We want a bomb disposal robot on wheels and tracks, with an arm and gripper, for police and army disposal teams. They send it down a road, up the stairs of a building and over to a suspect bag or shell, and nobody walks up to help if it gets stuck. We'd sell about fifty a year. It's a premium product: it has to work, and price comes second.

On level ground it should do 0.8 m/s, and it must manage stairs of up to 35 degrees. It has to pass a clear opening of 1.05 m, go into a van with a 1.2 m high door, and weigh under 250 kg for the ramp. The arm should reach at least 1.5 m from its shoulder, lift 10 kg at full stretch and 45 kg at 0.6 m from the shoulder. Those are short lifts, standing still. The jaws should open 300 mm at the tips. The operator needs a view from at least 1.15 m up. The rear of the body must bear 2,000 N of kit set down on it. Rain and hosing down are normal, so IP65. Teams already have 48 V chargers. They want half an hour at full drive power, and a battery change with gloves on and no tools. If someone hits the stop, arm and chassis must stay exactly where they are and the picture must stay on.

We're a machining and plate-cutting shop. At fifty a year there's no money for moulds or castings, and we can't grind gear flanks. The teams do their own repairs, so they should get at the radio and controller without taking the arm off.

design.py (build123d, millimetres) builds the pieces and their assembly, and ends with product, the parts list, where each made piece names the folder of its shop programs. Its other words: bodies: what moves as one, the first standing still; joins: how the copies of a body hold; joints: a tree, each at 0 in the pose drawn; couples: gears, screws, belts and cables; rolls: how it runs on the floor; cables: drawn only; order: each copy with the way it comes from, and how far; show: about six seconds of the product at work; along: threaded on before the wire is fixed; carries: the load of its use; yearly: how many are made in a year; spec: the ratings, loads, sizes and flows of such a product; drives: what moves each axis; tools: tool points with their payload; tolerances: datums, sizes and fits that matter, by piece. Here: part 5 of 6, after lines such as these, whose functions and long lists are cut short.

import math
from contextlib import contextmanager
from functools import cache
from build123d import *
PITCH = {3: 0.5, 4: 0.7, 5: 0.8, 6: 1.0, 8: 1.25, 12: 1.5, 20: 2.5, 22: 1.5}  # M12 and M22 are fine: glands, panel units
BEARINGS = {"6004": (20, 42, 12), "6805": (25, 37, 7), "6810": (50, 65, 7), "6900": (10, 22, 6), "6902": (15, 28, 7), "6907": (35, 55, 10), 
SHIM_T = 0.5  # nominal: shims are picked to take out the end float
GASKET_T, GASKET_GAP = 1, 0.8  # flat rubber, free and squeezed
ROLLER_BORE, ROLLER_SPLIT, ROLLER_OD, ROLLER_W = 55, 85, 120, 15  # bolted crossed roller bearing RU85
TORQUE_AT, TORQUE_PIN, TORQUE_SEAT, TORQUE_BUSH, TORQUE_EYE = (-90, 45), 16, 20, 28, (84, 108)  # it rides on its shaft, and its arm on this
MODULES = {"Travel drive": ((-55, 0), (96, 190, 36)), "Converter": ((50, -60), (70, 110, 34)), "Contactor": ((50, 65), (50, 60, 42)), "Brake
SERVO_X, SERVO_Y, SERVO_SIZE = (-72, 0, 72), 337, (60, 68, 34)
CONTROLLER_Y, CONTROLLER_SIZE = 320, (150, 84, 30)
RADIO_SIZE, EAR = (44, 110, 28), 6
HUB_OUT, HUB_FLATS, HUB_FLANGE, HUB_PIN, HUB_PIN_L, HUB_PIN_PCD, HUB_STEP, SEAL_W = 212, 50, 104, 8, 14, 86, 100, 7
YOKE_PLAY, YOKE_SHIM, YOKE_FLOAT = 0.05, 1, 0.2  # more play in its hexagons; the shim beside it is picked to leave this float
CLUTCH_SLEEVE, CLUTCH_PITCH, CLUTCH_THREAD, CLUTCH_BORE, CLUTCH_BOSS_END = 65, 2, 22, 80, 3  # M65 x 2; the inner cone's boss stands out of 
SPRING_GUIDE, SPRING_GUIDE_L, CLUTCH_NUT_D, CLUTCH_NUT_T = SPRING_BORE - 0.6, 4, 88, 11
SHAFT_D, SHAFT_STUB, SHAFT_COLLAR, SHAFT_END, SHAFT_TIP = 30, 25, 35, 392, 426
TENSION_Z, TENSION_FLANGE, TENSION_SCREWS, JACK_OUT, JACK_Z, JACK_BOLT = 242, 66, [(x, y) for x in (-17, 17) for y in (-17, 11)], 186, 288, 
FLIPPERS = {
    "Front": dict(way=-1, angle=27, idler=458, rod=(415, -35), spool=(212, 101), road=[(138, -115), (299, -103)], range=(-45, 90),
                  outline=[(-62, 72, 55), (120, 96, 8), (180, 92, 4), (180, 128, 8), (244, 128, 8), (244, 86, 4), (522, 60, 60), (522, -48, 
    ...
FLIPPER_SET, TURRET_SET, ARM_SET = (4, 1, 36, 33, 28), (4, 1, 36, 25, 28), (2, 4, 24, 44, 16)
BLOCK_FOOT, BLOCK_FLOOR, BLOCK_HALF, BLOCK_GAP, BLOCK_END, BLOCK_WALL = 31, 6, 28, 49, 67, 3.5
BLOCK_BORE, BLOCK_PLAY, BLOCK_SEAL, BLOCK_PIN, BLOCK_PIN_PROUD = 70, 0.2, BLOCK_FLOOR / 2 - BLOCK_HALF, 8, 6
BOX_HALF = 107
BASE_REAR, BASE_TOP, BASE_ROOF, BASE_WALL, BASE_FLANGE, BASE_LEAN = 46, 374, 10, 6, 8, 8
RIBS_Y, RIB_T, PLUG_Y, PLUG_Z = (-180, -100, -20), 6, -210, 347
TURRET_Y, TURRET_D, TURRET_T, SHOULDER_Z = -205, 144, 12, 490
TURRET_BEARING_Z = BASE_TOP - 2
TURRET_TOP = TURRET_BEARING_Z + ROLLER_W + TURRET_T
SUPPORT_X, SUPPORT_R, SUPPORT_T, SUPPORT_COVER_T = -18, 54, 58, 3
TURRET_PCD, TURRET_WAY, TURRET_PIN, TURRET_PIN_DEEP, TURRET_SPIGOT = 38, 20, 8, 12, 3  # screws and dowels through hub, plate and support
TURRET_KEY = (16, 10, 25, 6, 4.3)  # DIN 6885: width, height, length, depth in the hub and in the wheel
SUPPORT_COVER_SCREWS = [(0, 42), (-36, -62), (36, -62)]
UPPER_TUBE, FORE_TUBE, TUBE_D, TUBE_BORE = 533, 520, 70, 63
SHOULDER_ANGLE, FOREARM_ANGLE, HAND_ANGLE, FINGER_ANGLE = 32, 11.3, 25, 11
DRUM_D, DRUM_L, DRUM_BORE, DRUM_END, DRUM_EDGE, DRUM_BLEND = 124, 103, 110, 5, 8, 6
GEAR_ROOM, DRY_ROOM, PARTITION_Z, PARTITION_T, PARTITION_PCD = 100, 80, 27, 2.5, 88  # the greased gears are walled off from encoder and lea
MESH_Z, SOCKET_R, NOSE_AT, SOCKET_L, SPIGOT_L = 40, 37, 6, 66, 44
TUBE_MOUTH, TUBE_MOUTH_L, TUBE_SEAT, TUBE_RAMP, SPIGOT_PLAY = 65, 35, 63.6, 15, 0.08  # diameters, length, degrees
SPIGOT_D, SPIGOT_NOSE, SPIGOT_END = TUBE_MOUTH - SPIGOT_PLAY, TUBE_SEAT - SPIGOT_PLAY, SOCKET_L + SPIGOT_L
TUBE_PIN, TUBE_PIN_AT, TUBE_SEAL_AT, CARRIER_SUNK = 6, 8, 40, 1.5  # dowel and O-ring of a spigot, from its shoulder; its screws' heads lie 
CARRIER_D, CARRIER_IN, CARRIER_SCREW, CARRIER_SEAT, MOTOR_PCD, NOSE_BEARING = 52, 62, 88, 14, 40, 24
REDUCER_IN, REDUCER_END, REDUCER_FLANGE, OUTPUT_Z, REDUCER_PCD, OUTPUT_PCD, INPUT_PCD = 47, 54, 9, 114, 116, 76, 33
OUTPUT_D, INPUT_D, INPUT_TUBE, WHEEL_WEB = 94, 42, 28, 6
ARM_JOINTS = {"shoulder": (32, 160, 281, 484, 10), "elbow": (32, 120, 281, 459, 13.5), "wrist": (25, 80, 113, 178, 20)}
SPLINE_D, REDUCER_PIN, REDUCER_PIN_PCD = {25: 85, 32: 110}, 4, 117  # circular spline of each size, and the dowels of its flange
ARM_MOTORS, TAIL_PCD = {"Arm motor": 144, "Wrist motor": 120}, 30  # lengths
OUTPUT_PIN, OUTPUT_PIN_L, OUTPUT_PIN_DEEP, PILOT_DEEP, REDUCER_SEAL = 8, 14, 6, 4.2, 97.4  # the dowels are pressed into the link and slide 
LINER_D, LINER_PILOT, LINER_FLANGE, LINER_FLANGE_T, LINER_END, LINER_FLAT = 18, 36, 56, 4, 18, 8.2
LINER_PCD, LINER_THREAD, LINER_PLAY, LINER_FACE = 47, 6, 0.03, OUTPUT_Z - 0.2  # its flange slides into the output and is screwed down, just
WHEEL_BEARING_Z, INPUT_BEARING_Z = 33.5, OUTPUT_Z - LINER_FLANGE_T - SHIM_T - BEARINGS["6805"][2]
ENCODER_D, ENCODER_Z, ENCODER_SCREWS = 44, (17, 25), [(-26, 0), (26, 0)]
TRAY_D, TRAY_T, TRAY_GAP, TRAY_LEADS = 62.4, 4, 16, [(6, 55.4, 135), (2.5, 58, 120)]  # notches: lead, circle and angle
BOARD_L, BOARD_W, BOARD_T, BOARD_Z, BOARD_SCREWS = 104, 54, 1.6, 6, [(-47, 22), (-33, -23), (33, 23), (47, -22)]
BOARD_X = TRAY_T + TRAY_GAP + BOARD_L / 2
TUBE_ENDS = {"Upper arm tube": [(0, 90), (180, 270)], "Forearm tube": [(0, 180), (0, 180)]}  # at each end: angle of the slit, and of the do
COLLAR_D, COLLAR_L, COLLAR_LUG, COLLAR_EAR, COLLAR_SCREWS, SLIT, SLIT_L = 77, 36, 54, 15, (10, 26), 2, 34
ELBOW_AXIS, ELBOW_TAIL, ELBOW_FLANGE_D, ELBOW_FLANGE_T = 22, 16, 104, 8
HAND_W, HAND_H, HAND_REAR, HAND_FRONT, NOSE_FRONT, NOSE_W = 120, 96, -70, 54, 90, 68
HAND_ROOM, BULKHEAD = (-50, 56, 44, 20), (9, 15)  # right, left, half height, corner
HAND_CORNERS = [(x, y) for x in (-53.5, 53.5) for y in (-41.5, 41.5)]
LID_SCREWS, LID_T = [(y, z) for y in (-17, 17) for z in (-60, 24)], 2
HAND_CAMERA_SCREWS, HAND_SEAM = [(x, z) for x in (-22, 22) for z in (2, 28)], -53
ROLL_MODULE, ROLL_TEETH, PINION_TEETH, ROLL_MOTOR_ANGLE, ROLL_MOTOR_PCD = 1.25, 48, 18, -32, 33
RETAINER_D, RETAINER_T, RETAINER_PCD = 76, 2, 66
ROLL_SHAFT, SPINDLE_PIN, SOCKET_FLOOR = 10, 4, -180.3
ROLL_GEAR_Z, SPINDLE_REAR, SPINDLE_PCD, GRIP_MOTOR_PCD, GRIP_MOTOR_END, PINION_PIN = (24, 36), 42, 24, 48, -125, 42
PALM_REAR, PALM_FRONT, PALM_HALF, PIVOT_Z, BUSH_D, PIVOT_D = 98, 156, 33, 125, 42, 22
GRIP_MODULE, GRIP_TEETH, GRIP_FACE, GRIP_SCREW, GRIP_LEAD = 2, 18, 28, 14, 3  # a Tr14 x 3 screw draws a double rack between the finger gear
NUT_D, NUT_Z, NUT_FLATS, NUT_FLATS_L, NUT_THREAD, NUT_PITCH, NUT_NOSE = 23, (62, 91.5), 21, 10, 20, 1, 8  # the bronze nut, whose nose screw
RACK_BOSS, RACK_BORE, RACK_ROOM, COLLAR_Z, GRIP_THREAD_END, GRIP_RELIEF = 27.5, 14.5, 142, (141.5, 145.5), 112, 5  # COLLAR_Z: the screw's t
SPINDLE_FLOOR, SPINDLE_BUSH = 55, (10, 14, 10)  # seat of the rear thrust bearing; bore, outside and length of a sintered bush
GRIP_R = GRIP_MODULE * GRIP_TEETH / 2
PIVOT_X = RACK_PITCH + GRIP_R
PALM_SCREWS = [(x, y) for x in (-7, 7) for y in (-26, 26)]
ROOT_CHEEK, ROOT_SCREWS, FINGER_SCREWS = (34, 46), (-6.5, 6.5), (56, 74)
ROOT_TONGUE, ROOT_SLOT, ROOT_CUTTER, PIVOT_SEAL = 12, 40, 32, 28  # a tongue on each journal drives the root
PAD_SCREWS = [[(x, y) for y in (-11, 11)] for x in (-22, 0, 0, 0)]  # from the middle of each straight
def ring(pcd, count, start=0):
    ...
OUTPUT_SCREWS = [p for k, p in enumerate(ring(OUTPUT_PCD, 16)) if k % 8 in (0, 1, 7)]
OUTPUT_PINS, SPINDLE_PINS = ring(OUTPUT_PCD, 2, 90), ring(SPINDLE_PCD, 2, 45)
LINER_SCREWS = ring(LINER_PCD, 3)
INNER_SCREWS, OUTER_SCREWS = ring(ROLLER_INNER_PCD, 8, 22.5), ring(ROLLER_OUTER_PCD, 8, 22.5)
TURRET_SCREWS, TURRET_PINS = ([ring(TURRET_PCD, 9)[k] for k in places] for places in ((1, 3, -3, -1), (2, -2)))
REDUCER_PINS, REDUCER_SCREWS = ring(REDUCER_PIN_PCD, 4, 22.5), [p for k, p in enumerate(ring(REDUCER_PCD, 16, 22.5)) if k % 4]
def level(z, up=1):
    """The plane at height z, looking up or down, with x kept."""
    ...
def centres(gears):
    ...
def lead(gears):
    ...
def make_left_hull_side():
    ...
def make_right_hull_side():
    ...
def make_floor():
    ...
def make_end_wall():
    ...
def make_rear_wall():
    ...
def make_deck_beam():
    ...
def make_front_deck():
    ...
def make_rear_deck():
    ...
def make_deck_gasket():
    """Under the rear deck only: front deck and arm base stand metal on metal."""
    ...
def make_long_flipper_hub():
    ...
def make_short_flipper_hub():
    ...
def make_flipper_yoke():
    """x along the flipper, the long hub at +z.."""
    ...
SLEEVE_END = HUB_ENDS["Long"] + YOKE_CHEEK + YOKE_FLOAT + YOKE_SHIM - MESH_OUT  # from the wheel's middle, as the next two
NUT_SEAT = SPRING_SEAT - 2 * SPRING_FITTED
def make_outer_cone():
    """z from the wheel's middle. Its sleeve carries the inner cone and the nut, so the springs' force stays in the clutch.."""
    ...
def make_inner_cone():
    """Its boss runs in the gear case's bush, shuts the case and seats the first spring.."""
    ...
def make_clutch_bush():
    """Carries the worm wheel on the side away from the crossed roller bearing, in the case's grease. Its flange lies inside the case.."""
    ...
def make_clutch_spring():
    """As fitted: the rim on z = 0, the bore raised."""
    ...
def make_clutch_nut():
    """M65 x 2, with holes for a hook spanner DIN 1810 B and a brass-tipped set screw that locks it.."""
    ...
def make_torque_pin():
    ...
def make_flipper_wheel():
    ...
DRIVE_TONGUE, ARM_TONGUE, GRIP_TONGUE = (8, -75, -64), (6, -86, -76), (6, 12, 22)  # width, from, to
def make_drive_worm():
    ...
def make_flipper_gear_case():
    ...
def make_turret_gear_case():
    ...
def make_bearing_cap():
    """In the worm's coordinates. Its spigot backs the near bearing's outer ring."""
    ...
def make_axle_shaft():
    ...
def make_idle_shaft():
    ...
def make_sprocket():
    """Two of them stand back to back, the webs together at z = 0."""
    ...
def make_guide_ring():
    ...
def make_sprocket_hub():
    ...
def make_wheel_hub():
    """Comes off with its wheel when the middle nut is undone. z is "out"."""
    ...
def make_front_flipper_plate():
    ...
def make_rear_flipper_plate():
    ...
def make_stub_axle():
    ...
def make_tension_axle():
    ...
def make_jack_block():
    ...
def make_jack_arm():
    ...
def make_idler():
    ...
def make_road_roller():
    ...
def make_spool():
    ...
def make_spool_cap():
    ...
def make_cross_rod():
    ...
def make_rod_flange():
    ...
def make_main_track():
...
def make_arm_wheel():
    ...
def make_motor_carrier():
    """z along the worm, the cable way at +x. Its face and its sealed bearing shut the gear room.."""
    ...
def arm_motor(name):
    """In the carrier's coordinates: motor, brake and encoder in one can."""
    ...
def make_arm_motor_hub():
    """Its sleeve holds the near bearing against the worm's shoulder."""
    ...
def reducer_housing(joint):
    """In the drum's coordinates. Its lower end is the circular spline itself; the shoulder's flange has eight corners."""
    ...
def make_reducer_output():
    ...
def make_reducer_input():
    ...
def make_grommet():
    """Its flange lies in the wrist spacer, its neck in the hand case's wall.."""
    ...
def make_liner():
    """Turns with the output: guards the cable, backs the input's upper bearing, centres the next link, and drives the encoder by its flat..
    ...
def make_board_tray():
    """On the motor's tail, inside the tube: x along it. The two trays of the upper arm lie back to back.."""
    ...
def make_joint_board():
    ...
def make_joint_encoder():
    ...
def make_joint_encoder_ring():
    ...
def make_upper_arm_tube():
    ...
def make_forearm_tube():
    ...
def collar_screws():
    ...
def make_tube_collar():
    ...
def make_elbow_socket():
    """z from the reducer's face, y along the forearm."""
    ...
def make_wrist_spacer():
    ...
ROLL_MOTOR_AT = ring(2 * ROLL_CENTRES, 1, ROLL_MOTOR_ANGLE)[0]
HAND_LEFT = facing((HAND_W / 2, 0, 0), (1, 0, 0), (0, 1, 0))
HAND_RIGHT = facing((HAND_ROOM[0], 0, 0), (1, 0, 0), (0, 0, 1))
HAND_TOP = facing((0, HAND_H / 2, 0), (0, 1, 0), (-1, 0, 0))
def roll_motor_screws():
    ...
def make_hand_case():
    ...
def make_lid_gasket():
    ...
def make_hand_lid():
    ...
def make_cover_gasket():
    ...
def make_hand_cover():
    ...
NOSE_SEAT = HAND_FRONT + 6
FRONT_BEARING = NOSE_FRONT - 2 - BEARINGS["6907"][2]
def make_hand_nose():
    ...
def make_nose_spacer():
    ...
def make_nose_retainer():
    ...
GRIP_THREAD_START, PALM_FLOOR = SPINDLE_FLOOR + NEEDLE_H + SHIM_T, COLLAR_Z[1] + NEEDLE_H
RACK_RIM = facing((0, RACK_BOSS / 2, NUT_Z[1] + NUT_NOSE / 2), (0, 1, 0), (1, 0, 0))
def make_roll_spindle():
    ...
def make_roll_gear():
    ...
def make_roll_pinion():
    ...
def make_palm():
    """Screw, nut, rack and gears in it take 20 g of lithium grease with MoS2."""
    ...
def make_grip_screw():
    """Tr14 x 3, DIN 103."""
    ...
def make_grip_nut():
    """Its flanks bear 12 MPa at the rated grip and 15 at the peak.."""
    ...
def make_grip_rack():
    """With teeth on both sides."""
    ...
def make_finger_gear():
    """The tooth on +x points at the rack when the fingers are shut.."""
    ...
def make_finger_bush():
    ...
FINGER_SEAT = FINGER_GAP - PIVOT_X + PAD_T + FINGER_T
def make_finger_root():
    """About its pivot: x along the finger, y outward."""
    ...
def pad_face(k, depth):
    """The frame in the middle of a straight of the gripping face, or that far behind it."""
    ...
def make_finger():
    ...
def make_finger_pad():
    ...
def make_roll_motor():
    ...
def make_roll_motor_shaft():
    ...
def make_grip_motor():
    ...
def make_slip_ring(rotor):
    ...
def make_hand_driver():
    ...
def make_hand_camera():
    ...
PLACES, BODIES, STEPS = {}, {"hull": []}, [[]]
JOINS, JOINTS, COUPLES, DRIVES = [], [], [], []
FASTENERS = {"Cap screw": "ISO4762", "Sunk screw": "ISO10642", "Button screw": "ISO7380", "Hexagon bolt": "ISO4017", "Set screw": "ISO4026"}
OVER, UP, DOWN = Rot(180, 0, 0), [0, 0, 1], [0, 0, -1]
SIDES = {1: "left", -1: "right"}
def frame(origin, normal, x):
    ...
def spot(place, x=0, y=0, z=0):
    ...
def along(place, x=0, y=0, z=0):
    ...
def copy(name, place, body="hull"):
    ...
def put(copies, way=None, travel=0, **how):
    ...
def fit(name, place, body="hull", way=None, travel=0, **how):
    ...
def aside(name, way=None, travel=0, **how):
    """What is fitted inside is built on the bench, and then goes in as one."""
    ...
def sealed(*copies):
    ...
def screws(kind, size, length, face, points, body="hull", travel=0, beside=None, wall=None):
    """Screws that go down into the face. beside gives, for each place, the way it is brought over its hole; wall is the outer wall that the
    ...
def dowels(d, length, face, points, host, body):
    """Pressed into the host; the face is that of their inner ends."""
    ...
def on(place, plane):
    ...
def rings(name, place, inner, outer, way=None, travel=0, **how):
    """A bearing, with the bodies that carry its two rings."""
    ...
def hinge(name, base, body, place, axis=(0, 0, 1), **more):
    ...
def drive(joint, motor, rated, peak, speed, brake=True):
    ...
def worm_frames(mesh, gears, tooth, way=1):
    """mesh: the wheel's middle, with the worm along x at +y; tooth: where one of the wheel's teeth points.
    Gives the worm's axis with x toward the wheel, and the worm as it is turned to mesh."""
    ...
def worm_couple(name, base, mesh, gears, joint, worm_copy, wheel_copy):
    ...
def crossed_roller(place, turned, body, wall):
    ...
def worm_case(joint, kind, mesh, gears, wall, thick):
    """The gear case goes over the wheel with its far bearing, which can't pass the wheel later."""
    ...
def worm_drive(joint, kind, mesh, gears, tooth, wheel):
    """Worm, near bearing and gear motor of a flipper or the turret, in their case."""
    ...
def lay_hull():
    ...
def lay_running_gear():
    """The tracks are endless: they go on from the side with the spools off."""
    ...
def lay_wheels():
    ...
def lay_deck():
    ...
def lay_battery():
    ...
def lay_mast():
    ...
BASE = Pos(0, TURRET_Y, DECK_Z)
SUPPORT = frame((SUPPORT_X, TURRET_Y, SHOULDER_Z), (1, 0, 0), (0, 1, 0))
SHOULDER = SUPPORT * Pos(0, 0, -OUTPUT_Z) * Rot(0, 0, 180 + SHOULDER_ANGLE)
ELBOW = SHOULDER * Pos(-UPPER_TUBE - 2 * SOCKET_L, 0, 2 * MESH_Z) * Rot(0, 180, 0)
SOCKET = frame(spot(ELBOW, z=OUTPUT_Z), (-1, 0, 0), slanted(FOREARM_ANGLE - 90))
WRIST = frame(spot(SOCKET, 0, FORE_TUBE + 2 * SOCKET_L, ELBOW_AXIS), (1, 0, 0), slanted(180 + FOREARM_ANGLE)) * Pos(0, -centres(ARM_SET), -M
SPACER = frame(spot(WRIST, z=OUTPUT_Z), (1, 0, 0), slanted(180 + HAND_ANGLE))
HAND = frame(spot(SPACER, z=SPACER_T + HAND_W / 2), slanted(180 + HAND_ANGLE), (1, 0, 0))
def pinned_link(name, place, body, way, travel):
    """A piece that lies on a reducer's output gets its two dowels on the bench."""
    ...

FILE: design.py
def lay_turret():
    mesh, hub = frame((0, TURRET_Y, TURRET_MESH), UP, (0, -1, 0)), Pos(0, TURRET_Y, TURRET_MESH)
    plate = Pos(0, TURRET_Y, TURRET_TOP - TURRET_T)
    with aside("arm base", UP, 40):
        base = sealed(fit("Arm base", BASE), "Front deck-1")
        bearing_at = Pos(0, TURRET_Y, TURRET_BEARING_Z)
        race = crossed_roller(bearing_at, bearing_at, "turret", base)
        with aside("turret hub", DOWN, 100):
            core = fit("Turret hub", hub, "turret")
            dowels(TURRET_PIN, 40, hub * Pos(0, 0, TURRET_HUB_TOP - TURRET_PIN_DEEP), TURRET_PINS, core, "turret")
            fit("Turret key", hub * frame((TURRET_KEY[3] - ROLLER_BORE / 2, 0, -TURRET_SET[4] / 2), (-1, 0, 0), UP), "turret", [-1, 0, 0], 10)
            wheel = fit("Turret wheel", hub, "turret", DOWN, 30)
        worm_case("turret", "Turret", mesh, TURRET_SET, base, BASE_ROOF)
        table = sealed(fit("Turret plate", plate, "turret", UP, 45), race)
        screws("Cap", 5, 18, plate * Pos(0, 0, TURRET_T - 5.5), INNER_SCREWS, "turret")
        sealed(pinned_link("Shoulder support", SUPPORT, "turret", UP, 16), table)
        with aside("turret cap", DOWN, 20):
            fit("Turret cap", hub, "turret")
            fit("O-ring 66x2", hub * Pos(0, 0, BLOCK_SEAL), "turret", DOWN, 8)
        screws("Cap", 8, 110, on(hub, level(-BLOCK_HALF, -1)), TURRET_SCREWS, "turret")
        hinge("turret", "hull", "turret", plate, range=[-150, 150])
        drive("turret", worm_drive("turret", "Turret", mesh, TURRET_SET, 90, wheel), 230, 350, 21)
        fit("Angle plug", frame((-BOX_HALF, PLUG_Y, PLUG_Z), (-1, 0, 0), (0, 1, 0)), "hull", [-1, 0, 0], 16)
    screws("Cap", 6, 30, BASE * Pos(0, 0, BASE_FLANGE), base_screws())


def dress_spigot(place, host, link):
    """The dowel, on +x, and the O-ring of a spigot that starts at the place."""
    dowels(TUBE_PIN, 8, place * frame((TUBE_D / 2 - 8.2, 0, TUBE_PIN_AT), (1, 0, 0), (0, 1, 0)), [(0, 0)], host, link)
    fit("O-ring 60x2", place * Pos(0, 0, TUBE_SEAL_AT), link, along(place, z=1), 10)


def tray_frame(drum, motor_name):
    return drum * frame((-SPIGOT_END - ARM_MOTORS[motor_name], centres(ARM_SET), MESH_Z), DOWN, (-1, 0, 0))


def lay_drum(joint, drum, link, output, other, sense, motor_name="Arm motor"):
    """A whole arm joint. The drum belongs to link; the reducer's output stands at output and belongs to other.
    sense is 1 if the joint's angle turns the output about the drum's z. The gear room takes 60 g of fluid gear grease."""
    wheel_body, worm_body, out, under = joint + " wheel", joint + " worm", along(drum, z=1), along(drum, z=-1)
    mesh, axis, tray = drum * Pos(0, 0, MESH_Z), on(drum, CARRIER), tray_frame(drum, motor_name)
    _, spun_to = worm_frames(mesh, ARM_SET, 90)
    back, (_, ratio, *rating) = along(axis, z=-1), ARM_JOINTS[joint]
    reducer = joint.title() + " reducer "
    case = fit("Drum", drum, link)
    dress_spigot(drum * frame((-SOCKET_L, centres(ARM_SET), MESH_Z), (-1, 0, 0), UP), case, link)
    dowels(REDUCER_PIN, 16, drum * Pos(0, 0, DRUM_L - 8), REDUCER_PINS, case, link)
    fit("Shim 15x21", axis * Pos(0, 0, NOSE_BEARING + BEARINGS["6900"][2]), link, back, 145)
    far = rings("Bearing 6900", axis * Pos(0, 0, NOSE_BEARING), worm_body, link, back, 145)
    with aside(joint + " partition", out, DRUM_L):
        wall = sealed(fit("Partition", drum, link), case)
        JOINS.append([fit("Liner seal", drum * Pos(0, 0, PARTITION_Z + 1 + SEAL_W) * OVER, link, out, 10), wall, "press"])
        put([copy("Joint encoder", drum, link), copy("Joint encoder ring", output, other)], under, 5)
        screws("Button", 3, 6, on(drum, level(ENCODER_Z[1] - 2, -1)), ENCODER_SCREWS, link)
    screws("Sunk", 3, 8, drum * Pos(0, 0, PARTITION_Z + PARTITION_T), PARTITION_SCREWS, link, DRUM_L)
    with aside(joint + " reducer", out, DRUM_L):
        _, flange, shaft = put([copy(reducer + "housing", drum, link), copy(reducer + "output", output, other), copy(reducer + "input", drum, wheel_body)])
        fit("O-ring 106x2", drum * Pos(0, 0, REDUCER_SEAL), link, under, 55)
        wheel = fit("Arm wheel", mesh * Rot(0, 0, 90), wheel_body, under, 10)
        screws("Cap", 4, 12, on(drum, level(REDUCER_IN - WHEEL_WEB, -1)), ring(INPUT_PCD, 4), wheel_body)
        JOINS.append([rings("Bearing 6810", drum * Pos(0, 0, WHEEL_BEARING_Z), link, wheel_body, under, 12)[1], wheel, "press"])
        JOINS.append([rings("Bearing 6805", drum * Pos(0, 0, INPUT_BEARING_Z), wheel_body, other, out, 20)[0], shaft, "press"])
    screws("Cap", 3, 16, drum * Pos(0, 0, DRUM_L + REDUCER_FLANGE - 3.2), REDUCER_SCREWS, link)
    fit("Shim 32x37", output * Pos(0, 0, OUTPUT_Z - LINER_FLANGE_T - SHIM_T), other, out, 15)
    sealed(fit("Liner", output, other, out, 105), flange)
    screws("Sunk", 3, 8, output * Pos(0, 0, LINER_FACE), LINER_SCREWS, other)
    fit("O-ring 32x1.5", output * Pos(0, 0, OUTPUT_Z + (3 + PILOT_DEEP) / 2), other, out, 5)
    thread = fit("Arm worm", spun_to, worm_body, back, 145, lead=lead(ARM_SET), at=spot(axis))
    with aside(joint + " motor", back, 55):
        carrier = sealed(fit("Motor carrier", axis, link), case)
        near = rings("Bearing 6902", axis * Pos(0, 0, -CARRIER_IN - BEARINGS["6902"][2]), worm_body, link, along(axis, z=1), 10)
        motor = put([copy(motor_name, axis, link), copy(motor_name + " hub", spun_to, worm_body)], back, 45)
        screws("Cap", 4, 20, axis * Pos(0, 0, CARRIER_SEAT - SPIGOT_END), ring(MOTOR_PCD, 4, 45), link, 56)
        fit("Board tray", tray, link, back, 5)
        screws("Cap", 4, 10, on(tray, ALONG_X.offset(TRAY_T)), ring(TAIL_PCD, 2, 45), link)
        fit("Joint board", tray * Pos(BOARD_X, 0, BOARD_Z), link, along(tray, z=1), 5)
        put([copy("Tapping screw 2.9x6.5", tray * Pos(BOARD_X + x, y, BOARD_Z + BOARD_T), link) for x, y in BOARD_SCREWS], along(tray, z=1), 8)
    for face in carrier_screws(TUBE_MOUTH / 2 - CARRIER_SUNK):
        screws("Sunk", 4, 12, on(drum, face), [(0, 0)], link, wall=case)
    JOINS.extend([[far[1], case, "press"], [near[1], carrier, "press"]])
    hinge(wheel_body, link, wheel_body, mesh)
    COUPLES.append({"follows": wheel_body, "drive": joint, "ratio": -sense * ratio, "between": [shaft, flange], "unit": True})
    worm_couple(worm_body, link, mesh, ARM_SET, wheel_body, thread, wheel)
    drive(joint, motor, *rating)
    return case


def lay_tube(name, place, length, link, first):
    """A tube with its two collars, pushed onto the first spigot. Gives the tube and the collars' places."""
    collars = [place * Pos(0, 0, z) * Rot(0, 0, slit) for z, (slit, _) in zip((0, length - COLLAR_L), TUBE_ENDS[name])]
    with aside(name.lower(), along(place, z=1), 320):
        tube = fit(name, place, link)
        for collar, way in zip(collars, (-1, 1)):
            JOINS.append([fit("Tube collar", collar, link, along(place, z=way), COLLAR_L + 2), tube, "clamp"])
    JOINS.append([tube, first, "clamp"])
    return tube, collars


def draw_shut(collars, link):
    for collar in collars:
        screws("Cap", 6, 25, collar * frame((0, COLLAR_EAR - 5, 0), (0, 1, 0), (1, 0, 0)), [(x, -z) for x, z in collar_screws()], link)


def lay_arm():
    with aside("upper arm", [-1, 0, 0], 10):
        drum = lay_drum("shoulder", SHOULDER, "upper arm", SUPPORT * Pos(0, 0, -OUTPUT_Z), "turret", -1)
        tube, collars = lay_tube("Upper arm tube", SHOULDER * frame((-SOCKET_L, centres(ARM_SET), MESH_Z), (-1, 0, 0), (0, -1, 0)), UPPER_TUBE, "upper arm", drum)
        with aside("elbow joint", along(ELBOW, x=1), 320):
            JOINS.append([tube, lay_drum("elbow", ELBOW, "upper arm", SOCKET * Pos(0, 0, -OUTPUT_Z), "forearm", 1), "clamp"])
        draw_shut(collars, "upper arm")
    screws("Cap", 6, 30, SUPPORT * Pos(0, 0, 19), OUTPUT_SCREWS, "turret", 80)
    fit("Support gasket", SUPPORT * Pos(0, 0, SUPPORT_T - GASKET_GAP), "turret", [1, 0, 0], 5)
    fit("Support cover", SUPPORT * Pos(0, 0, SUPPORT_T), "turret", [1, 0, 0], 5)
    screws("Button", 4, 10, SUPPORT * Pos(0, 0, SUPPORT_T + SUPPORT_COVER_T), SUPPORT_COVER_SCREWS, "turret")
    socket = pinned_link("Elbow socket", SOCKET, "forearm", [-1, 0, 0], 10)
    screws("Cap", 6, 20, SOCKET * Pos(0, 0, ELBOW_FLANGE_T), OUTPUT_SCREWS, "forearm", 60)
    dress_spigot(SOCKET * frame((0, SOCKET_L, ELBOW_AXIS), (0, 1, 0), DOWN), socket, "forearm")
    tube, collars = lay_tube("Forearm tube", SOCKET * frame((0, SOCKET_L, ELBOW_AXIS), (0, 1, 0), (0, 0, 1)), FORE_TUBE, "forearm", socket)
    with aside("wrist joint", along(WRIST, x=1), 300):
        JOINS.append([tube, lay_drum("wrist", WRIST, "forearm", SPACER * Pos(0, 0, -OUTPUT_Z), "hand", -1, "Wrist motor"), "clamp"])
    draw_shut(collars, "forearm")
    hinge("shoulder", "turret", "upper arm", SHOULDER * Pos(0, 0, OUTPUT_Z - 8), range=[-SHOULDER_ANGLE, 215 - SHOULDER_ANGLE], after={"front flippers": -FLIPPERS["Front"]["angle"]})
    hinge("elbow", "upper arm", "forearm", ELBOW * Pos(0, 0, OUTPUT_Z - 8), range=[-8, 252], after={"shoulder": 22, "wrist": 30})
    bent = HAND_ANGLE - FOREARM_ANGLE
    hinge("wrist", "forearm", "hand", WRIST * Pos(0, 0, OUTPUT_Z - 8), (0, 0, -1), range=[bent - 100, bent + 100])


def finger_frame(side):
    """At a finger's pivot, shut: x along the finger, y outward."""
    return HAND * Rot(0, 0, 90 - 90 * side) * frame((PIVOT_X, 0, PIVOT_Z), (0, 1, 0), (0, 0, 1))


def lay_gripper():
    behind, stroke = along(HAND, z=-1), math.radians(GRIP_R)  # of the rack, for each degree of the fingers
    palm, gears = fit("Palm", HAND, "gripper"), {}
    rings("Bearing AXK1528", on(HAND, level(PALM_FLOOR, -1)), "grip screw", "gripper", behind, 60)
    with aside("screw and rack", behind, 60):
        thread, slide = fit("Grip screw", HAND, "grip screw"), HAND * Pos(0, 0, stroke * FINGER_ANGLE)
        with aside("rack and nut", behind, 125):
            rack, sleeve = fit("Grip rack", slide, "grip rack"), fit("Grip nut", slide, "grip rack", behind, 10)
            screws("Set", 4, 4, on(slide, RACK_RIM.offset((NUT_THREAD - RACK_BOSS) / 2 + 4)), [(0, 0)], "grip rack")
    for side in SIDES:
        pivot = finger_frame(side) * Rot(0, 0, FINGER_ANGLE)
        gears[side] = fit("Finger gear", pivot * Rot(0, 0, -90), f"{SIDES[side]} finger", along(pivot, z=1), 76)
        for bush in (pivot, pivot * OVER):
            fit("O-ring 18.5x2", bush * Pos(0, 0, PIVOT_SEAL), f"{SIDES[side]} finger", along(bush, z=1), 15)
            JOINS.append([fit("Finger bush", bush, "gripper", along(bush, z=1), 32), palm, "press"])
    fit("Shim 10x16", HAND * Pos(0, 0, GRIP_THREAD_START - SHIM_T), "grip screw", behind, 55)
    rings("Bearing AXK1024", HAND * Pos(0, 0, SPINDLE_FLOOR), "grip screw", "gripper", behind, 55)
    with aside("spindle", behind, 90):
        spindle = sealed(fit("Roll spindle", HAND, "gripper"), palm)
        JOINS.append([fit("Spindle bush", HAND * Pos(0, 0, SPINDLE_REAR), "gripper", behind, 12), spindle, "press"])
    dowels(SPINDLE_PIN, 12, on(HAND, level(SPINDLE_REAR + 6, -1)), [(x, -y) for x, y in SPINDLE_PINS], spindle, "gripper")
    screws("Cap", 4, 12, on(HAND, level(NOSE_FRONT + 4.7, -1)), PALM_SCREWS, "gripper", 60)
    with aside("nose", behind, 80):
        nose = fit("Hand nose", HAND, "hand")
        rings("Bearing 6907", HAND * Pos(0, 0, FRONT_BEARING), "gripper", "hand", behind, 40)
        fit("Nose spacer", HAND, "hand", behind, 30)
        rings("Bearing 6907", HAND * Pos(0, 0, HAND_FRONT), "gripper", "hand", behind, 15)
        fit("Nose retainer", HAND, "hand", behind, 5)
        screws("Button", 3, 8, on(HAND, level(HAND_FRONT - RETAINER_T, -1)), ring(RETAINER_PCD, 4, 45), "hand")
    gear = fit("Roll gear", HAND, "gripper", behind, 45)
    screws("Cap", 4, 20, on(HAND, level(ROLL_GEAR_Z[0] + 5, -1)), ring(SPINDLE_PCD, 4), "gripper", 30)
    motor = put([copy("Grip motor", HAND, "gripper"), copy("Grip motor hub", HAND, "grip screw")], behind, 20)
    screws("Cap", 3, 10, on(HAND, level(ROLL_GEAR_Z[0] - 4, -1)), ring(GRIP_MOTOR_PCD, 4, 45), "gripper")
    rotor, _ = put([copy("Slip ring rotor", HAND, "gripper"), copy("Slip ring stator", HAND, "hand")], behind, 10)
    JOINS.append([rotor, motor[0], "glue"])
    hinge("grip", "gripper", "left finger", finger_frame(1), range=[-FINGER_ANGLE, 33 - FINGER_ANGLE])
    hinge("right finger", "gripper", "right finger", finger_frame(-1))
    hinge("grip screw", "gripper", "grip screw", HAND * Pos(0, 0, PIVOT_Z))
    JOINTS.append({"name": "grip rack", "type": "slide", "on": "gripper", "moves": "grip rack", "at": spot(HAND, z=PIVOT_Z), "axis": along(HAND, z=1)})
    COUPLES.append({"follows": "grip rack", "drive": "grip", "ratio": stroke, "between": [rack, gears[1]]})
    COUPLES.append({"follows": "grip screw", "drive": "grip rack", "ratio": -360 / GRIP_LEAD, "between": [thread, sleeve]})
    COUPLES.append({"follows": "right finger", "drive": "grip rack", "ratio": 1 / stroke, "between": [gears[-1], rack]})
    drive("grip", motor, 80, 100, 5.4)  # on each finger
    return gear, nose

def lay_hand():
    ahead, behind = along(HAND, z=1), along(HAND, z=-1)
    spacer = pinned_link("Wrist spacer", SPACER, "hand", [1, 0, 0], 10)
    fit("Grommet", SPACER, "hand", [1, 0, 0], 10)
    case = sealed(fit("Hand case", HAND, "hand", [1, 0, 0], 15), spacer)
    screws("Cap", 6, 25, on(HAND, HAND_RIGHT), OUTPUT_SCREWS, "hand", 150, wall=case)
    fit("Lid gasket", on(HAND, HAND_LEFT), "hand", [1, 0, 0], 5)
    fit("Hand lid", on(HAND, HAND_LEFT.offset(GASKET_GAP)), "hand", [1, 0, 0], 5)
    screws("Button", 3, 6, on(HAND, HAND_LEFT.offset(GASKET_GAP + LID_T)), LID_SCREWS, "hand")
    seat = HAND * Pos(*ROLL_MOTOR_AT)
    # With a tooth of the gear on +x, the pinion rolls round to its place
    pinion_at = seat * Rot(0, 0, 180 + 180 / PINION_TEETH + ROLL_MOTOR_ANGLE * (1 + ROLL_TEETH / PINION_TEETH))
    with aside("roll motor", behind, 125):
        motor = put([copy("Roll motor", seat, "hand"), copy("Roll motor shaft", pinion_at, "roll pinion")])
        pinion = fit("Roll pinion", pinion_at, "roll pinion", ahead, 26)
        JOINS.append([fit("Cross pin", pinion_at * frame((-8, 0, PINION_PIN), (1, 0, 0), (0, 1, 0)), "roll pinion", along(pinion_at, x=1), 20), pinion, "press"])
    screws("Cap", 3, 12, seat * Pos(0, 0, BULKHEAD[1]), roll_motor_screws(), "hand", 55)
    with aside("gripper", ahead, 220):
        gear, nose = lay_gripper()
    screws("Cap", 5, 16, HAND * Pos(0, 0, NOSE_SEAT), HAND_CORNERS, "hand")
    sealed(nose, case)
    fit("Cover gasket", HAND * Pos(0, 0, HAND_REAR), "hand", behind, 95)
    with aside("hand cover", behind, 95):
        cover = fit("Hand cover", HAND, "hand")
        JOINS.append([fit("Hand drive", HAND, "hand", ahead, 100), cover, "glue"])
    screws("Cap", 5, 16, on(HAND, level(HAND_REAR - 4, -1)), HAND_CORNERS, "hand")
    sealed(fit("Hand camera", on(HAND, HAND_TOP), "hand", along(HAND, y=1), 5), case)
    screws("Cap", 3, 8, on(HAND, HAND_TOP.offset(4)), HAND_CAMERA_SCREWS, "hand")
    for side in SIDES:
        pivot, body = finger_frame(side) * Rot(0, 0, FINGER_ANGLE), f"{SIDES[side]} finger"
        with aside(body, along(pivot, x=1), 60):
            finger = fit("Finger", pivot, body)
            JOINS.append([fit("Finger pad", pivot, body, along(pivot, y=-1), 10), finger, "glue"])
            for k, points in enumerate(PAD_SCREWS):
                screws("Sunk", 3, 8, on(pivot, pad_face(k, 0)), points, body)
            fit("Finger root", pivot, body, along(pivot, y=1), 20)
            screws("Cap", 6, 30, pivot * frame((0, FINGER_SEAT + 19, 0), (0, 1, 0), (1, 0, 0)), [(x, 0) for x in FINGER_SCREWS], body, 50)
        for way in (-1, 1):
            screws("Cap", 5, 12, on(pivot, level(way * ROOT_CHEEK[1], way)), [(x, 0) for x in ROOT_SCREWS], body)
    hinge("wrist roll", "hand", "gripper", HAND * Pos(0, 0, FRONT_BEARING))
    hinge("roll pinion", "hand", "roll pinion", seat * Pos(0, 0, BULKHEAD[0]))
    COUPLES.append({"follows": "roll pinion", "drive": "wrist roll", "ratio": -ROLL_TEETH / PINION_TEETH, "between": [pinion, gear]})
    drive("wrist roll", motor, 25, 40, 45)


lay_hull()
lay_running_gear()
lay_deck()
lay_turret()
lay_arm()
lay_hand()
lay_battery()
lay_mast()
TYRES = lay_wheels()


def placed(name, piece):
    return [place * piece for place in PLACES[name]]


if __name__ == "__main__":
    assembly = Compound(children=[
        *placed("Floor", make_floor()),  # Floor
        *placed("Left hull side", make_left_hull_side()),  # Left hull side
        *placed("Flipper gear case", make_flipper_gear_case()),  # Flipper gear case
        *placed("Turret gear case", make_turret_gear_case()),  # Turret gear case
        *placed("Long flipper hub", make_long_flipper_hub()),  # Long flipper hub
        *placed("Short flipper hub", make_short_flipper_hub()),  # Short flipper hub
        *placed("Flipper yoke", make_flipper_yoke()),  # Flipper yoke
        *placed("Axle shaft", make_axle_shaft()),  # Axle shaft
        *placed("Idle shaft", make_idle_shaft()),  # Idle shaft
        *placed("Inner cone", make_inner_cone()),  # Inner cone
        *placed("Outer cone", make_outer_cone()),  # Outer cone
        *placed("Clutch nut", make_clutch_nut()),  # Clutch nut
        *placed("Clutch bush", make_clutch_bush()),  # Clutch bush
        *placed("Bearing cap", make_bearing_cap()),  # Bearing cap
        *placed("Torque pin", make_torque_pin()),  # Torque pin
        *placed("Tension axle", make_tension_axle()),  # Tension axle
        *placed("Spool", make_spool()),  # Spool
        *placed("Spool cap", make_spool_cap()),  # Spool cap
        *placed("Jack arm", make_jack_arm()),  # Jack arm
        *placed("Right hull side", make_right_hull_side()),  # Right hull side
        *placed("Deck beam", make_deck_beam()),  # Deck beam
        *placed("End wall", make_end_wall()),  # End wall
        *placed("Rear wall", make_rear_wall()),  # Rear wall
        *placed("Front flipper plate", make_front_flipper_plate()),  # Front flipper plate
        *placed("Stub axle", make_stub_axle()),  # Stub axle
        *placed("Idler", make_idler()),  # Idler
        *placed("Road roller", make_road_roller()),  # Road roller
        *placed("Jack block", make_jack_block()),  # Jack block
        *placed("Cross rod", make_cross_rod()),  # Cross rod
        *placed("Rod flange", make_rod_flange()),  # Rod flange
        *placed("Rear flipper plate", make_rear_flipper_plate()),  # Rear flipper plate
        *placed("Sprocket hub", make_sprocket_hub()),  # Sprocket hub
        *placed("Sprocket", make_sprocket()),  # Sprocket
        *placed("Guide ring", make_guide_ring()),  # Guide ring
        *placed("Deck gasket", make_deck_gasket()),  # Deck gasket
        *placed("Front deck", make_front_deck()),  # Front deck
        *placed("Rear deck", make_rear_deck()),  # Rear deck
        *placed("Radio gasket", make_radio_gasket()),  # Radio gasket
        *placed("Radio case", make_radio_case()),  # Radio case
        *placed("Arm base", make_arm_base()),  # Arm base
        *placed("Turret plate", make_turret_plate()),  # Turret plate
        *placed("Shoulder support", make_shoulder_support()),  # Shoulder support
        *placed("Turret hub", make_turret_hub()),  # Turret hub
        *placed("Turret cap", make_turret_cap()),  # Turret cap
        *placed("Drum", make_drum()),  # Drum
        *placed("Partition", make_partition()),  # Partition
        *placed("Board tray", make_board_tray()),  # Board tray
        *placed("Joint board", make_joint_board()),  # Joint board
        *placed("Arm wheel", make_arm_wheel()),  # Arm wheel
        *placed("Liner", make_liner()),  # Liner
        *placed("Arm worm", make_arm_worm()),  # Arm worm
        *placed("Motor carrier", make_motor_carrier()),  # Motor carrier
        *placed("Upper arm tube", make_upper_arm_tube()),  # Upper arm tube
        *placed("Tube collar", make_tube_collar()),  # Tube collar
        *placed("Support gasket", make_support_gasket()),  # Support gasket
        *placed("Support cover", make_support_cover()),  # Support cover
        *placed("Elbow socket", make_elbow_socket()),  # Elbow socket
        *placed("Forearm tube", make_forearm_tube()),  # Forearm tube
        *placed("Wrist spacer", make_wrist_spacer()),  # Wrist spacer
        *placed("Hand case", make_hand_case()),  # Hand case
        *placed("Lid gasket", make_lid_gasket()),  # Lid gasket
        *placed("Hand lid", make_hand_lid()),  # Hand lid
        *placed("Roll pinion", make_roll_pinion()),  # Roll pinion
        *placed("Palm", make_palm()),  # Palm
        *placed("Finger gear", make_finger_gear()),  # Finger gear
        *placed("Finger bush", make_finger_bush()),  # Finger bush
        *placed("Grip screw", make_grip_screw()),  # Grip screw
        *placed("Grip rack", make_grip_rack()),  # Grip rack
        *placed("Grip nut", make_grip_nut()),  # Grip nut
        *placed("Roll spindle", make_roll_spindle()),  # Roll spindle
        *placed("Hand nose", make_hand_nose()),  # Hand nose
        *placed("Nose spacer", make_nose_spacer()),  # Nose spacer
        *placed("Nose retainer", make_nose_retainer()),  # Nose retainer
        *placed("Roll gear", make_roll_gear()),  # Roll gear
        *placed("Cover gasket", make_cover_gasket()),  # Cover gasket
        *placed("Hand cover", make_hand_cover()),  # Hand cover
        *placed("Finger", make_finger()),  # Finger
        *placed("Finger pad", make_finger_pad()),  # Finger pad
        *placed("Finger root", make_finger_root()),  # Finger root
        *placed("Battery pin", make_battery_pin()),  # Battery pin
        *placed("Battery floor", make_battery_floor()),  # Battery floor
        *placed("Left battery side", make_left_battery_side()),  # Left battery side
        *placed("Right battery side", make_right_battery_side()),  # Right battery side
        *placed("Battery hood", make_battery_hood()),  # Battery hood
        *placed("Hood plate", make_hood_plate()),  # Hood plate
        *placed("Mast foot", make_mast_foot()),  # Mast foot
        *placed("Guide plug", make_guide_plug()),  # Guide plug
        *placed("Guide tube", make_guide_tube()),  # Guide tube
        *placed("Guide bush", make_guide_bush()),  # Guide bush
        *placed("Mast band", make_mast_band()),  # Mast band
        *placed("Guide rod", make_guide_rod()),  # Guide rod
        *placed("Mast plate", make_mast_plate()),  # Mast plate
        *placed("Wheel hub", make_wheel_hub()),  # Wheel hub
        *placed("Travel motor", make_travel_motor()),  # Travel motor
        *placed("Travel motor output", make_travel_output()),  # Travel motor output
        *placed("Torque bush", plain_ring(TORQUE_BUSH, TORQUE_PIN - 0.5, TORQUE_EYE[1] - TORQUE_EYE[0])),  # Torque bush
        *placed("Drive worm", make_drive_worm()),  # Drive worm
        *placed("Flipper wheel", make_flipper_wheel()),  # Flipper wheel
        *placed("Turret wheel", make_turret_wheel()),  # Turret wheel
        *placed("Turret key", make_turret_key()),  # Turret key
        *placed("Clutch spring", make_clutch_spring()),  # Clutch spring
        *placed("Shim 56x72", plain_ring(72, 56, YOKE_SHIM)),  # Shim 56x72
        *placed("O-ring 76x2", o_ring(76, 2)),  # O-ring 76x2
        *placed("O-ring 66x2", o_ring(66, 2)),  # O-ring 66x2
        *placed("Travel drive", module(MODULES["Travel drive"][1])),  # Travel drive
        *placed("Converter", module(MODULES["Converter"][1])),  # Converter
        *placed("Contactor", module(MODULES["Contactor"][1])),  # Contactor
        *placed("Brake chopper", module(MODULES["Brake chopper"][1])),  # Brake chopper
        *placed("Arm socket", make_arm_socket()),  # Arm socket
        *placed("Servo drive", module(SERVO_SIZE)),  # Servo drive
        *placed("Bearing 7204 inner", bearing("7204", False)),  # Bearing 7204 inner
        *placed("Bearing 7204 outer", bearing("7204", True)),  # Bearing 7204 outer
        *placed("Crossed roller inner", make_roller_inner()),  # Crossed roller inner
        *placed("Crossed roller outer", make_roller_outer()),  # Crossed roller outer
        *placed("Bearing 32905 inner", taper_bearing("32905", False)),  # Bearing 32905 inner
        *placed("Bearing 32905 outer", taper_bearing("32905", True)),  # Bearing 32905 outer
        *placed("Bearing 32906 inner", taper_bearing("32906", False)),  # Bearing 32906 inner
        *placed("Bearing 32906 outer", taper_bearing("32906", True)),  # Bearing 32906 outer
        *placed("Shim 25x35", plain_ring(35, 25, SHIM_T)),  # Shim 25x35
        *placed("Circlip 25", circlip(25)),  # Circlip 25
        *placed("Circlip 30", circlip(30)),  # Circlip 30
        *placed("Shaft seal", shaft_seal(SHAFT_COLLAR, 47)),  # Shaft seal
        *placed("Liner seal", shaft_seal(LINER_D, 30)),  # Liner seal
        *placed("Flipper encoder ring", plain_ring(80, ROLLER_BORE + 0.05, 8)),  # Flipper encoder ring
        *placed("Flipper encoder", make_flipper_reader()),  # Flipper encoder
        *placed("Key", make_key()),  # Key
        *placed("Bearing 6004 inner", bearing("6004", False)),  # Bearing 6004 inner
        *placed("Bearing 6004 outer", bearing("6004", True)),  # Bearing 6004 outer
        *placed("Circlip 20", circlip(20)),  # Circlip 20
        *placed("Nut M8", nut(8, 13, 6.8)),  # Nut M8
        *placed("Shim 37x47", plain_ring(47, 37, SHIM_T)),  # Shim 37x47
        *placed("Flipper motor", make_drive_motor()),  # Flipper motor
        *placed("Flipper motor hub", coupling(26, -95, -65, 16, DRIVE_TONGUE)),  # Flipper motor hub
        *placed("Driving camera", port(34, 10, 20, 2)),  # Driving camera
        *placed("Tether socket", port(30, 14, 18, 10)),  # Tether socket
        *placed("Charging socket", port(30, 14, 18, 10)),  # Charging socket
        *placed("Front flipper track", make_flipper_track("Front")),  # Front flipper track
        *placed("Rear flipper track", make_flipper_track("Rear")),  # Rear flipper track
        *placed("Main track", make_main_track()),  # Main track
        *placed("Controller", module(CONTROLLER_SIZE)),  # Controller
        *placed("Power socket", make_power_socket()),  # Power socket
        *placed("Radio", module(RADIO_SIZE)),  # Radio
        *placed("Lead bush", make_lead_bush()),  # Lead bush
        *placed("Aerial", make_aerial()),  # Aerial
        *placed("Stop button", panel_unit([(9, 11), (9, 18), (20, 20), (20, 36, 5), (0, 39)])),  # Stop button
        *placed("Panel nut", plain_ring(29, 22, 5)),  # Panel nut
        *placed("Key switch", panel_unit([(11, 11), (11, 18, 1), (0, 18)])),  # Key switch
        *placed("Turret motor", make_drive_motor()),  # Turret motor
        *placed("Turret motor hub", coupling(26, -95, -65, 16, DRIVE_TONGUE)),  # Turret motor hub
        *placed("Angle plug", make_angle_plug()),  # Angle plug
        *placed("Shim 15x21", plain_ring(21, 15, SHIM_T)),  # Shim 15x21
        *placed("Bearing 6900 inner", bearing("6900", False)),  # Bearing 6900 inner
        *placed("Bearing 6900 outer", bearing("6900", True)),  # Bearing 6900 outer
        *placed("Tapping screw 2.9x6.5", tapping_screw(2.9, 6.5)),  # Tapping screw 2.9x6.5
        *placed("Joint encoder", make_joint_encoder()),  # Joint encoder
        *placed("Shoulder reducer housing", reducer_housing("shoulder")),  # Shoulder reducer housing
        *placed("Shoulder reducer output", make_reducer_output()),  # Shoulder reducer output
        *placed("Shoulder reducer input", make_reducer_input()),  # Shoulder reducer input
        *placed("O-ring 106x2", o_ring(106, 2)),  # O-ring 106x2
        *placed("Dowel 4x16", dowel(4, 16)),  # Dowel 4x16
        *placed("Dowel 5x20", dowel(5, 20)),  # Dowel 5x20
        *placed("Dowel 6x24", dowel(6, 24)),  # Dowel 6x24
        *placed("Dowel 8x14", dowel(8, 14)),  # Dowel 8x14
        *placed("Dowel 8x22", dowel(8, 22)),  # Dowel 8x22
        *placed("Dowel 8x40", dowel(8, 40)),  # Dowel 8x40
        *placed("Joint encoder ring", make_joint_encoder_ring()),  # Joint encoder ring
        *placed("O-ring 32x1.5", o_ring(32, 1.5)),  # O-ring 32x1.5
        *placed("Bearing 6805 inner", bearing("6805", False)),  # Bearing 6805 inner
        *placed("Bearing 6805 outer", bearing("6805", True)),  # Bearing 6805 outer
        *placed("Bearing 6810 inner", bearing("6810", False)),  # Bearing 6810 inner
        *placed("Bearing 6810 outer", bearing("6810", True)),  # Bearing 6810 outer
        *placed("Shim 32x37", plain_ring(37, 32, SHIM_T)),  # Shim 32x37
        *placed("Bearing 6902 inner", bearing("6902", False)),  # Bearing 6902 inner
        *placed("Bearing 6902 outer", bearing("6902", True)),  # Bearing 6902 outer
        *placed("Arm motor", arm_motor("Arm motor")),  # Arm motor
        *placed("Arm motor hub", make_arm_motor_hub()),  # Arm motor hub
        *placed("Wrist motor", arm_motor("Wrist motor")),  # Wrist motor
        *placed("Wrist motor hub", make_arm_motor_hub()),  # Wrist motor hub
        *placed("Dowel 6x8", dowel(6, 8)),  # Dowel 6x8
        *placed("O-ring 60x2", o_ring(60, 2)),  # O-ring 60x2
        *placed("Elbow reducer housing", reducer_housing("elbow")),  # Elbow reducer housing
        *placed("Elbow reducer output", make_reducer_output()),  # Elbow reducer output
        *placed("Elbow reducer input", make_reducer_input()),  # Elbow reducer input
        *placed("Wrist reducer housing", reducer_housing("wrist")),  # Wrist reducer housing
        *placed("Wrist reducer output", make_reducer_output()),  # Wrist reducer output
        *placed("Wrist reducer input", make_reducer_input()),  # Wrist reducer input
        *placed("Grommet", make_grommet()),  # Grommet
        *placed("Roll motor", make_roll_motor()),  # Roll motor
        *placed("Roll motor shaft", make_roll_motor_shaft()),  # Roll motor shaft
        *placed("Cross pin", plain_ring(3, 0, 16)),  # Cross pin
        *placed("Bearing AXK1024 inner", needle_thrust("AXK1024", False)),  # Bearing AXK1024 inner
        *placed("Bearing AXK1024 outer", needle_thrust("AXK1024", True)),  # Bearing AXK1024 outer
        *placed("Bearing AXK1528 inner", needle_thrust("AXK1528", False)),  # Bearing AXK1528 inner
        *placed("Bearing AXK1528 outer", needle_thrust("AXK1528", True)),  # Bearing AXK1528 outer
        *placed("O-ring 18.5x2", o_ring(18.5, 2)),  # O-ring 18.5x2
        *placed("Shim 10x16", plain_ring(16, 10, SHIM_T)),  # Shim 10x16
        *placed("Dowel 4x12", dowel(4, 12)),  # Dowel 4x12
        *placed("Bearing 6907 inner", bearing("6907", False)),  # Bearing 6907 inner
        *placed("Bearing 6907 outer", bearing("6907", True)),  # Bearing 6907 outer
        *placed("Grip motor", make_grip_motor()),  # Grip motor
        *placed("Grip motor hub", coupling(16, 2, GRIP_TONGUE[2] - 1, 9.5, GRIP_TONGUE)),  # Grip motor hub
        *placed("Spindle bush", plain_ring(SPINDLE_BUSH[1] + 0.03, SPINDLE_BUSH[0] + 0.02, SPINDLE_BUSH[2])),  # Spindle bush
        *placed("Slip ring rotor", make_slip_ring(True)),  # Slip ring rotor
        *placed("Slip ring stator", make_slip_ring(False)),  # Slip ring stator
        *placed("Hand drive", make_hand_driver()),  # Hand drive
        *placed("Hand camera", make_hand_camera()),  # Hand camera
        *placed("Cell pack", make_cell_pack()),  # Cell pack
        *placed("Handle", make_handle()),  # Handle
        *placed("Handle bail", make_handle_bail()),  # Handle bail
        *placed("Gland", make_gland()),  # Gland
        *placed("Vent", make_vent()),  # Vent
        *placed("Keeper", make_keeper()),  # Keeper
        *placed("Latch", make_latch()),  # Latch
        *placed("Cable clip", make_cable_clip()),  # Cable clip
        *placed("Mast lift", make_lift_case()),  # Mast lift
        *placed("Mast lift rod", make_lift_rod()),  # Mast lift rod
        *placed("Camera base", make_camera_base()),  # Camera base
        *placed("Camera fork", make_camera_fork()),  # Camera fork
        *placed("Camera ball", make_camera_ball()),  # Camera ball
        *placed("Camera window", plain_ring(camera_eyes()[0][1], 0, 2)),  # Camera window
        *placed("Camera lamp", plain_ring(camera_eyes()[1][1], 0, 2)),  # Camera lamp
        *placed("Tyre", make_tyre()),  # Tyre
        *placed("Rim", make_rim()),  # Rim
        *placed("Washer M20", plain_ring(37, 21, 3)),  # Washer M20
        *placed("Lock nut M20", nut(20, 30, 24)),  # Lock nut M20
        *placed("Button screw M3x6", button_screw(3, 6)),  # Button screw M3x6
        *placed("Button screw M3x8", button_screw(3, 8)),  # Button screw M3x8
        *placed("Button screw M4x8", button_screw(4, 8)),  # Button screw M4x8
        *placed("Button screw M4x10", button_screw(4, 10)),  # Button screw M4x10
        *placed("Button screw M4x16", button_screw(4, 16)),  # Button screw M4x16
        *placed("Button screw M5x8", button_screw(5, 8)),  # Button screw M5x8
        *placed("Cap screw M3x8", cap_screw(3, 8)),  # Cap screw M3x8
        *placed("Cap screw M3x10", cap_screw(3, 10)),  # Cap screw M3x10
        *placed("Cap screw M3x12", cap_screw(3, 12)),  # Cap screw M3x12
        *placed("Cap screw M3x16", cap_screw(3, 16)),  # Cap screw M3x16
        *placed("Cap screw M3x20", cap_screw(3, 20)),  # Cap screw M3x20
        *placed("Cap screw M4x8", cap_screw(4, 8)),  # Cap screw M4x8
        *placed("Cap screw M4x10", cap_screw(4, 10)),  # Cap screw M4x10
        *placed("Cap screw M4x12", cap_screw(4, 12)),  # Cap screw M4x12
        *placed("Cap screw M4x16", cap_screw(4, 16)),  # Cap screw M4x16
        *placed("Cap screw M4x20", cap_screw(4, 20)),  # Cap screw M4x20
        *placed("Cap screw M4x30", cap_screw(4, 30)),  # Cap screw M4x30
        *placed("Cap screw M5x12", cap_screw(5, 12)),  # Cap screw M5x12
        *placed("Cap screw M5x16", cap_screw(5, 16)),  # Cap screw M5x16
        *placed("Cap screw M5x18", cap_screw(5, 18)),  # Cap screw M5x18
        *placed("Cap screw M5x25", cap_screw(5, 25)),  # Cap screw M5x25
        *placed("Cap screw M6x16", cap_screw(6, 16)),  # Cap screw M6x16
        *placed("Cap screw M6x18", cap_screw(6, 18)),  # Cap screw M6x18
        *placed("Cap screw M6x20", cap_screw(6, 20)),  # Cap screw M6x20
        *placed("Cap screw M6x25", cap_screw(6, 25)),  # Cap screw M6x25
        *placed("Cap screw M6x30", cap_screw(6, 30)),  # Cap screw M6x30
        *placed("Cap screw M8x110", cap_screw(8, 110)),  # Cap screw M8x110
        *placed("Hexagon bolt M8x16", hex_bolt(8, 16)),  # Hexagon bolt M8x16
        *placed("Hexagon bolt M8x60", hex_bolt(8, JACK_BOLT)),  # Hexagon bolt M8x60
        *placed("Set screw M4x4", set_screw(4, 4)),  # Set screw M4x4
        *placed("Set screw M5x6", set_screw(5, 6)),  # Set screw M5x6
        *placed("Set screw M6x10", set_screw(6, 10)),  # Set screw M6x10
        *placed("Sunk screw M3x8", sunk_screw(3, 8)),  # Sunk screw M3x8
        *placed("Sunk screw M4x12", sunk_screw(4, 12)),  # Sunk screw M4x12
        *placed("Sunk screw M4x16", sunk_screw(4, 16)),  # Sunk screw M4x16
        *placed("Sunk screw M4x20", sunk_screw(4, 20)),  # Sunk screw M4x20
        *placed("Sunk screw M5x25", sunk_screw(5, 25)),  # Sunk screw M5x25
        *placed("Sunk screw M6x20", sunk_screw(6, 20)),  # Sunk screw M6x20
    ])

# ================================================================ product
AL, AL_HARD, BRONZE, STEEL, ALLOY = "aluminium 6061-T6", "aluminium 7075-T6", "phosphor bronze", "steel C45", "alloy steel 42CrMo4"
BLACK, BRIGHT, BLUED, RUBBER, WHITE = "#1b1b1d paint", "aluminium", "blackened steel", "black rubber", "#dcdcd0 paint"
MADE = {
    (AL, BLACK): ["Left hull side", "Right hull side", "Floor", "End wall", "Rear wall", "Front deck", "Rear deck", "Front flipper plate", "Rear flipper plate", "Guide ring", "Idler", "Road roller", "Spool cap", "Jack block", "Jack arm",
                  "Radio case", "Mast foot", "Guide tube", "Mast band", "Mast plate", "Arm base", "Turret plate", "Shoulder support", "Support cover", "Drum", "Upper arm tube", "Forearm tube",
                  "Tube collar", "Elbow socket", "Wrist spacer", "Hand case", "Hand lid", "Hand nose", "Palm", "Finger root", "Finger"],
    (AL, BRIGHT): ["Sprocket", "Spool", "Flipper gear case", "Turret gear case", "Turret cap", "Partition", "Motor carrier", "Liner", "Deck beam", "Guide plug", "Guide rod", "Nose spacer", "Nose retainer", "Left battery side", "Right battery side", "Battery floor", "Hood plate"],
    (AL_HARD, BLACK): ["Sprocket hub", "Wheel hub", "Roll spindle"],
    (AL_HARD, BRIGHT): ["Flipper yoke", "Turret hub", "Bearing cap"],
    (STEEL, BLUED): ["Inner cone", "Outer cone", "Clutch nut", "Roll gear", "Roll pinion"],
    (STEEL, BLACK): ["Long flipper hub", "Short flipper hub", "Stub axle", "Tension axle"],
    (ALLOY, "zinc steel"): ["Axle shaft", "Idle shaft"],
    (ALLOY, "steel"): ["Arm worm", "Grip screw"],
    (ALLOY, BLUED): ["Grip rack", "Finger gear"],
    ("structural steel S355", BLACK): ["Cross rod", "Rod flange"],
    (BRONZE, "bronze"): ["Arm wheel", "Grip nut", "Guide bush", "Clutch bush"],
    ("acetal (POM)", "black plastic"): ["Finger bush"],
    ("stainless steel 304", "stainless steel"): ["Battery hood", "Battery pin", "Torque pin"],
    ("PA12", "black plastic"): ["Hand cover", "Board tray"],
    ("rubber", RUBBER): ["Finger pad"],
    ("rubber EPDM", RUBBER): ["Deck gasket", "Radio gasket", "Cover gasket"],
    ("foam", RUBBER): ["Support gasket", "Lid gasket"],
    ("FR4", "green plastic"): ["Joint board"],
}


def threads(plane, points, size, depth, male=False, pitch=0):
    return [{"male": male, "d": size, "pitch": pitch or PITCH[size], "from": spot(plane.location, *p), "to": spot(plane.location, *p, -depth)} for p in points]


def unit(sold_as, material, parts, **more):
    """A bought unit; each of its parts has a finish, grams, and maybe threads."""
    return {name: {"bought": sold_as, "material": material, "finish": finish, "grams": grams, **({"threads": rest[0]} if rest else {}), **more} for name, (finish, grams, *rest) in parts.items()}


def bought_bearing(name, sold_as, grams):
    return unit(sold_as, "bearing steel 100Cr6", {f"{name} inner": ("steel", 0.4 * grams), f"{name} outer": ("steel", 0.6 * grams)})


PIECES = {name: {"folder": name.lower().replace(" ", "_"), "material": material, "finish": finish} for (material, finish), names in MADE.items() for name in names}
PIECES |= {name: {"bought": f"{code} {name.split()[-1]}", "finish": "stainless steel"} for name in PLACES for kind, code in FASTENERS.items() if name.startswith(kind)}
PIECES |= {f"Bearing {size} {part}": {"bought": f"BEARING {size}"} for size in ("6805", "6900", "6902") for part in ("inner", "outer")}
PIECES |= {name: {"bought": f"{code} {name.split()[-1]}"} for name in PLACES for kind, code in (("Dowel", "ISO2338"), ("O-ring", "ORING"), ("Tapping screw", "TAPPING")) if name.startswith(kind)}
PIECES |= {"Nut M8": {"bought": "ISO4032 M8"}, "Lock nut M20": {"bought": "ISO7040 M20"}, "Washer M20": {"bought": "ISO7089 M20"}, "Gland": {"bought": "GLAND M12", "finish": "chrome"}}
NUT_END = level(NUT_Z[1] + NUT_NOSE)
PIECES["Grip screw"]["threads"] = threads(level(GRIP_THREAD_END), [(0, 0)], GRIP_SCREW, GRIP_THREAD_END - GRIP_THREAD_START, True, GRIP_LEAD)
PIECES["Grip nut"]["threads"] = threads(NUT_END, [(0, 0)], GRIP_SCREW, NUT_END.origin.Z - NUT_Z[0], pitch=GRIP_LEAD) + threads(NUT_END, [(0, 0)], NUT_THREAD, NUT_NOSE - 1.5 * NUT_PITCH, True, NUT_PITCH)
PIECES["Grip rack"]["threads"] = threads(level(NUT_Z[1], -1), [(0, 0)], NUT_THREAD, NUT_NOSE + 1.5 * NUT_PITCH, pitch=NUT_PITCH)
PIECES["Outer cone"]["threads"] = threads(level(SLEEVE_END, -1), [(0, 0)], CLUTCH_SLEEVE, CLUTCH_THREAD - 4, True, CLUTCH_PITCH)
PIECES["Clutch nut"]["threads"] = threads(level(NUT_SEAT + SPRING_GUIDE_L), [(0, 0)], CLUTCH_SLEEVE, CLUTCH_NUT_T + SPRING_GUIDE_L, pitch=CLUTCH_PITCH)
TRAVEL_UNIT = "brushless gear motor 48 V 750 W, shaft-mounted right-angle gearbox 56 to 1 with rubber-bushed torque arm, spring brake and encoder"
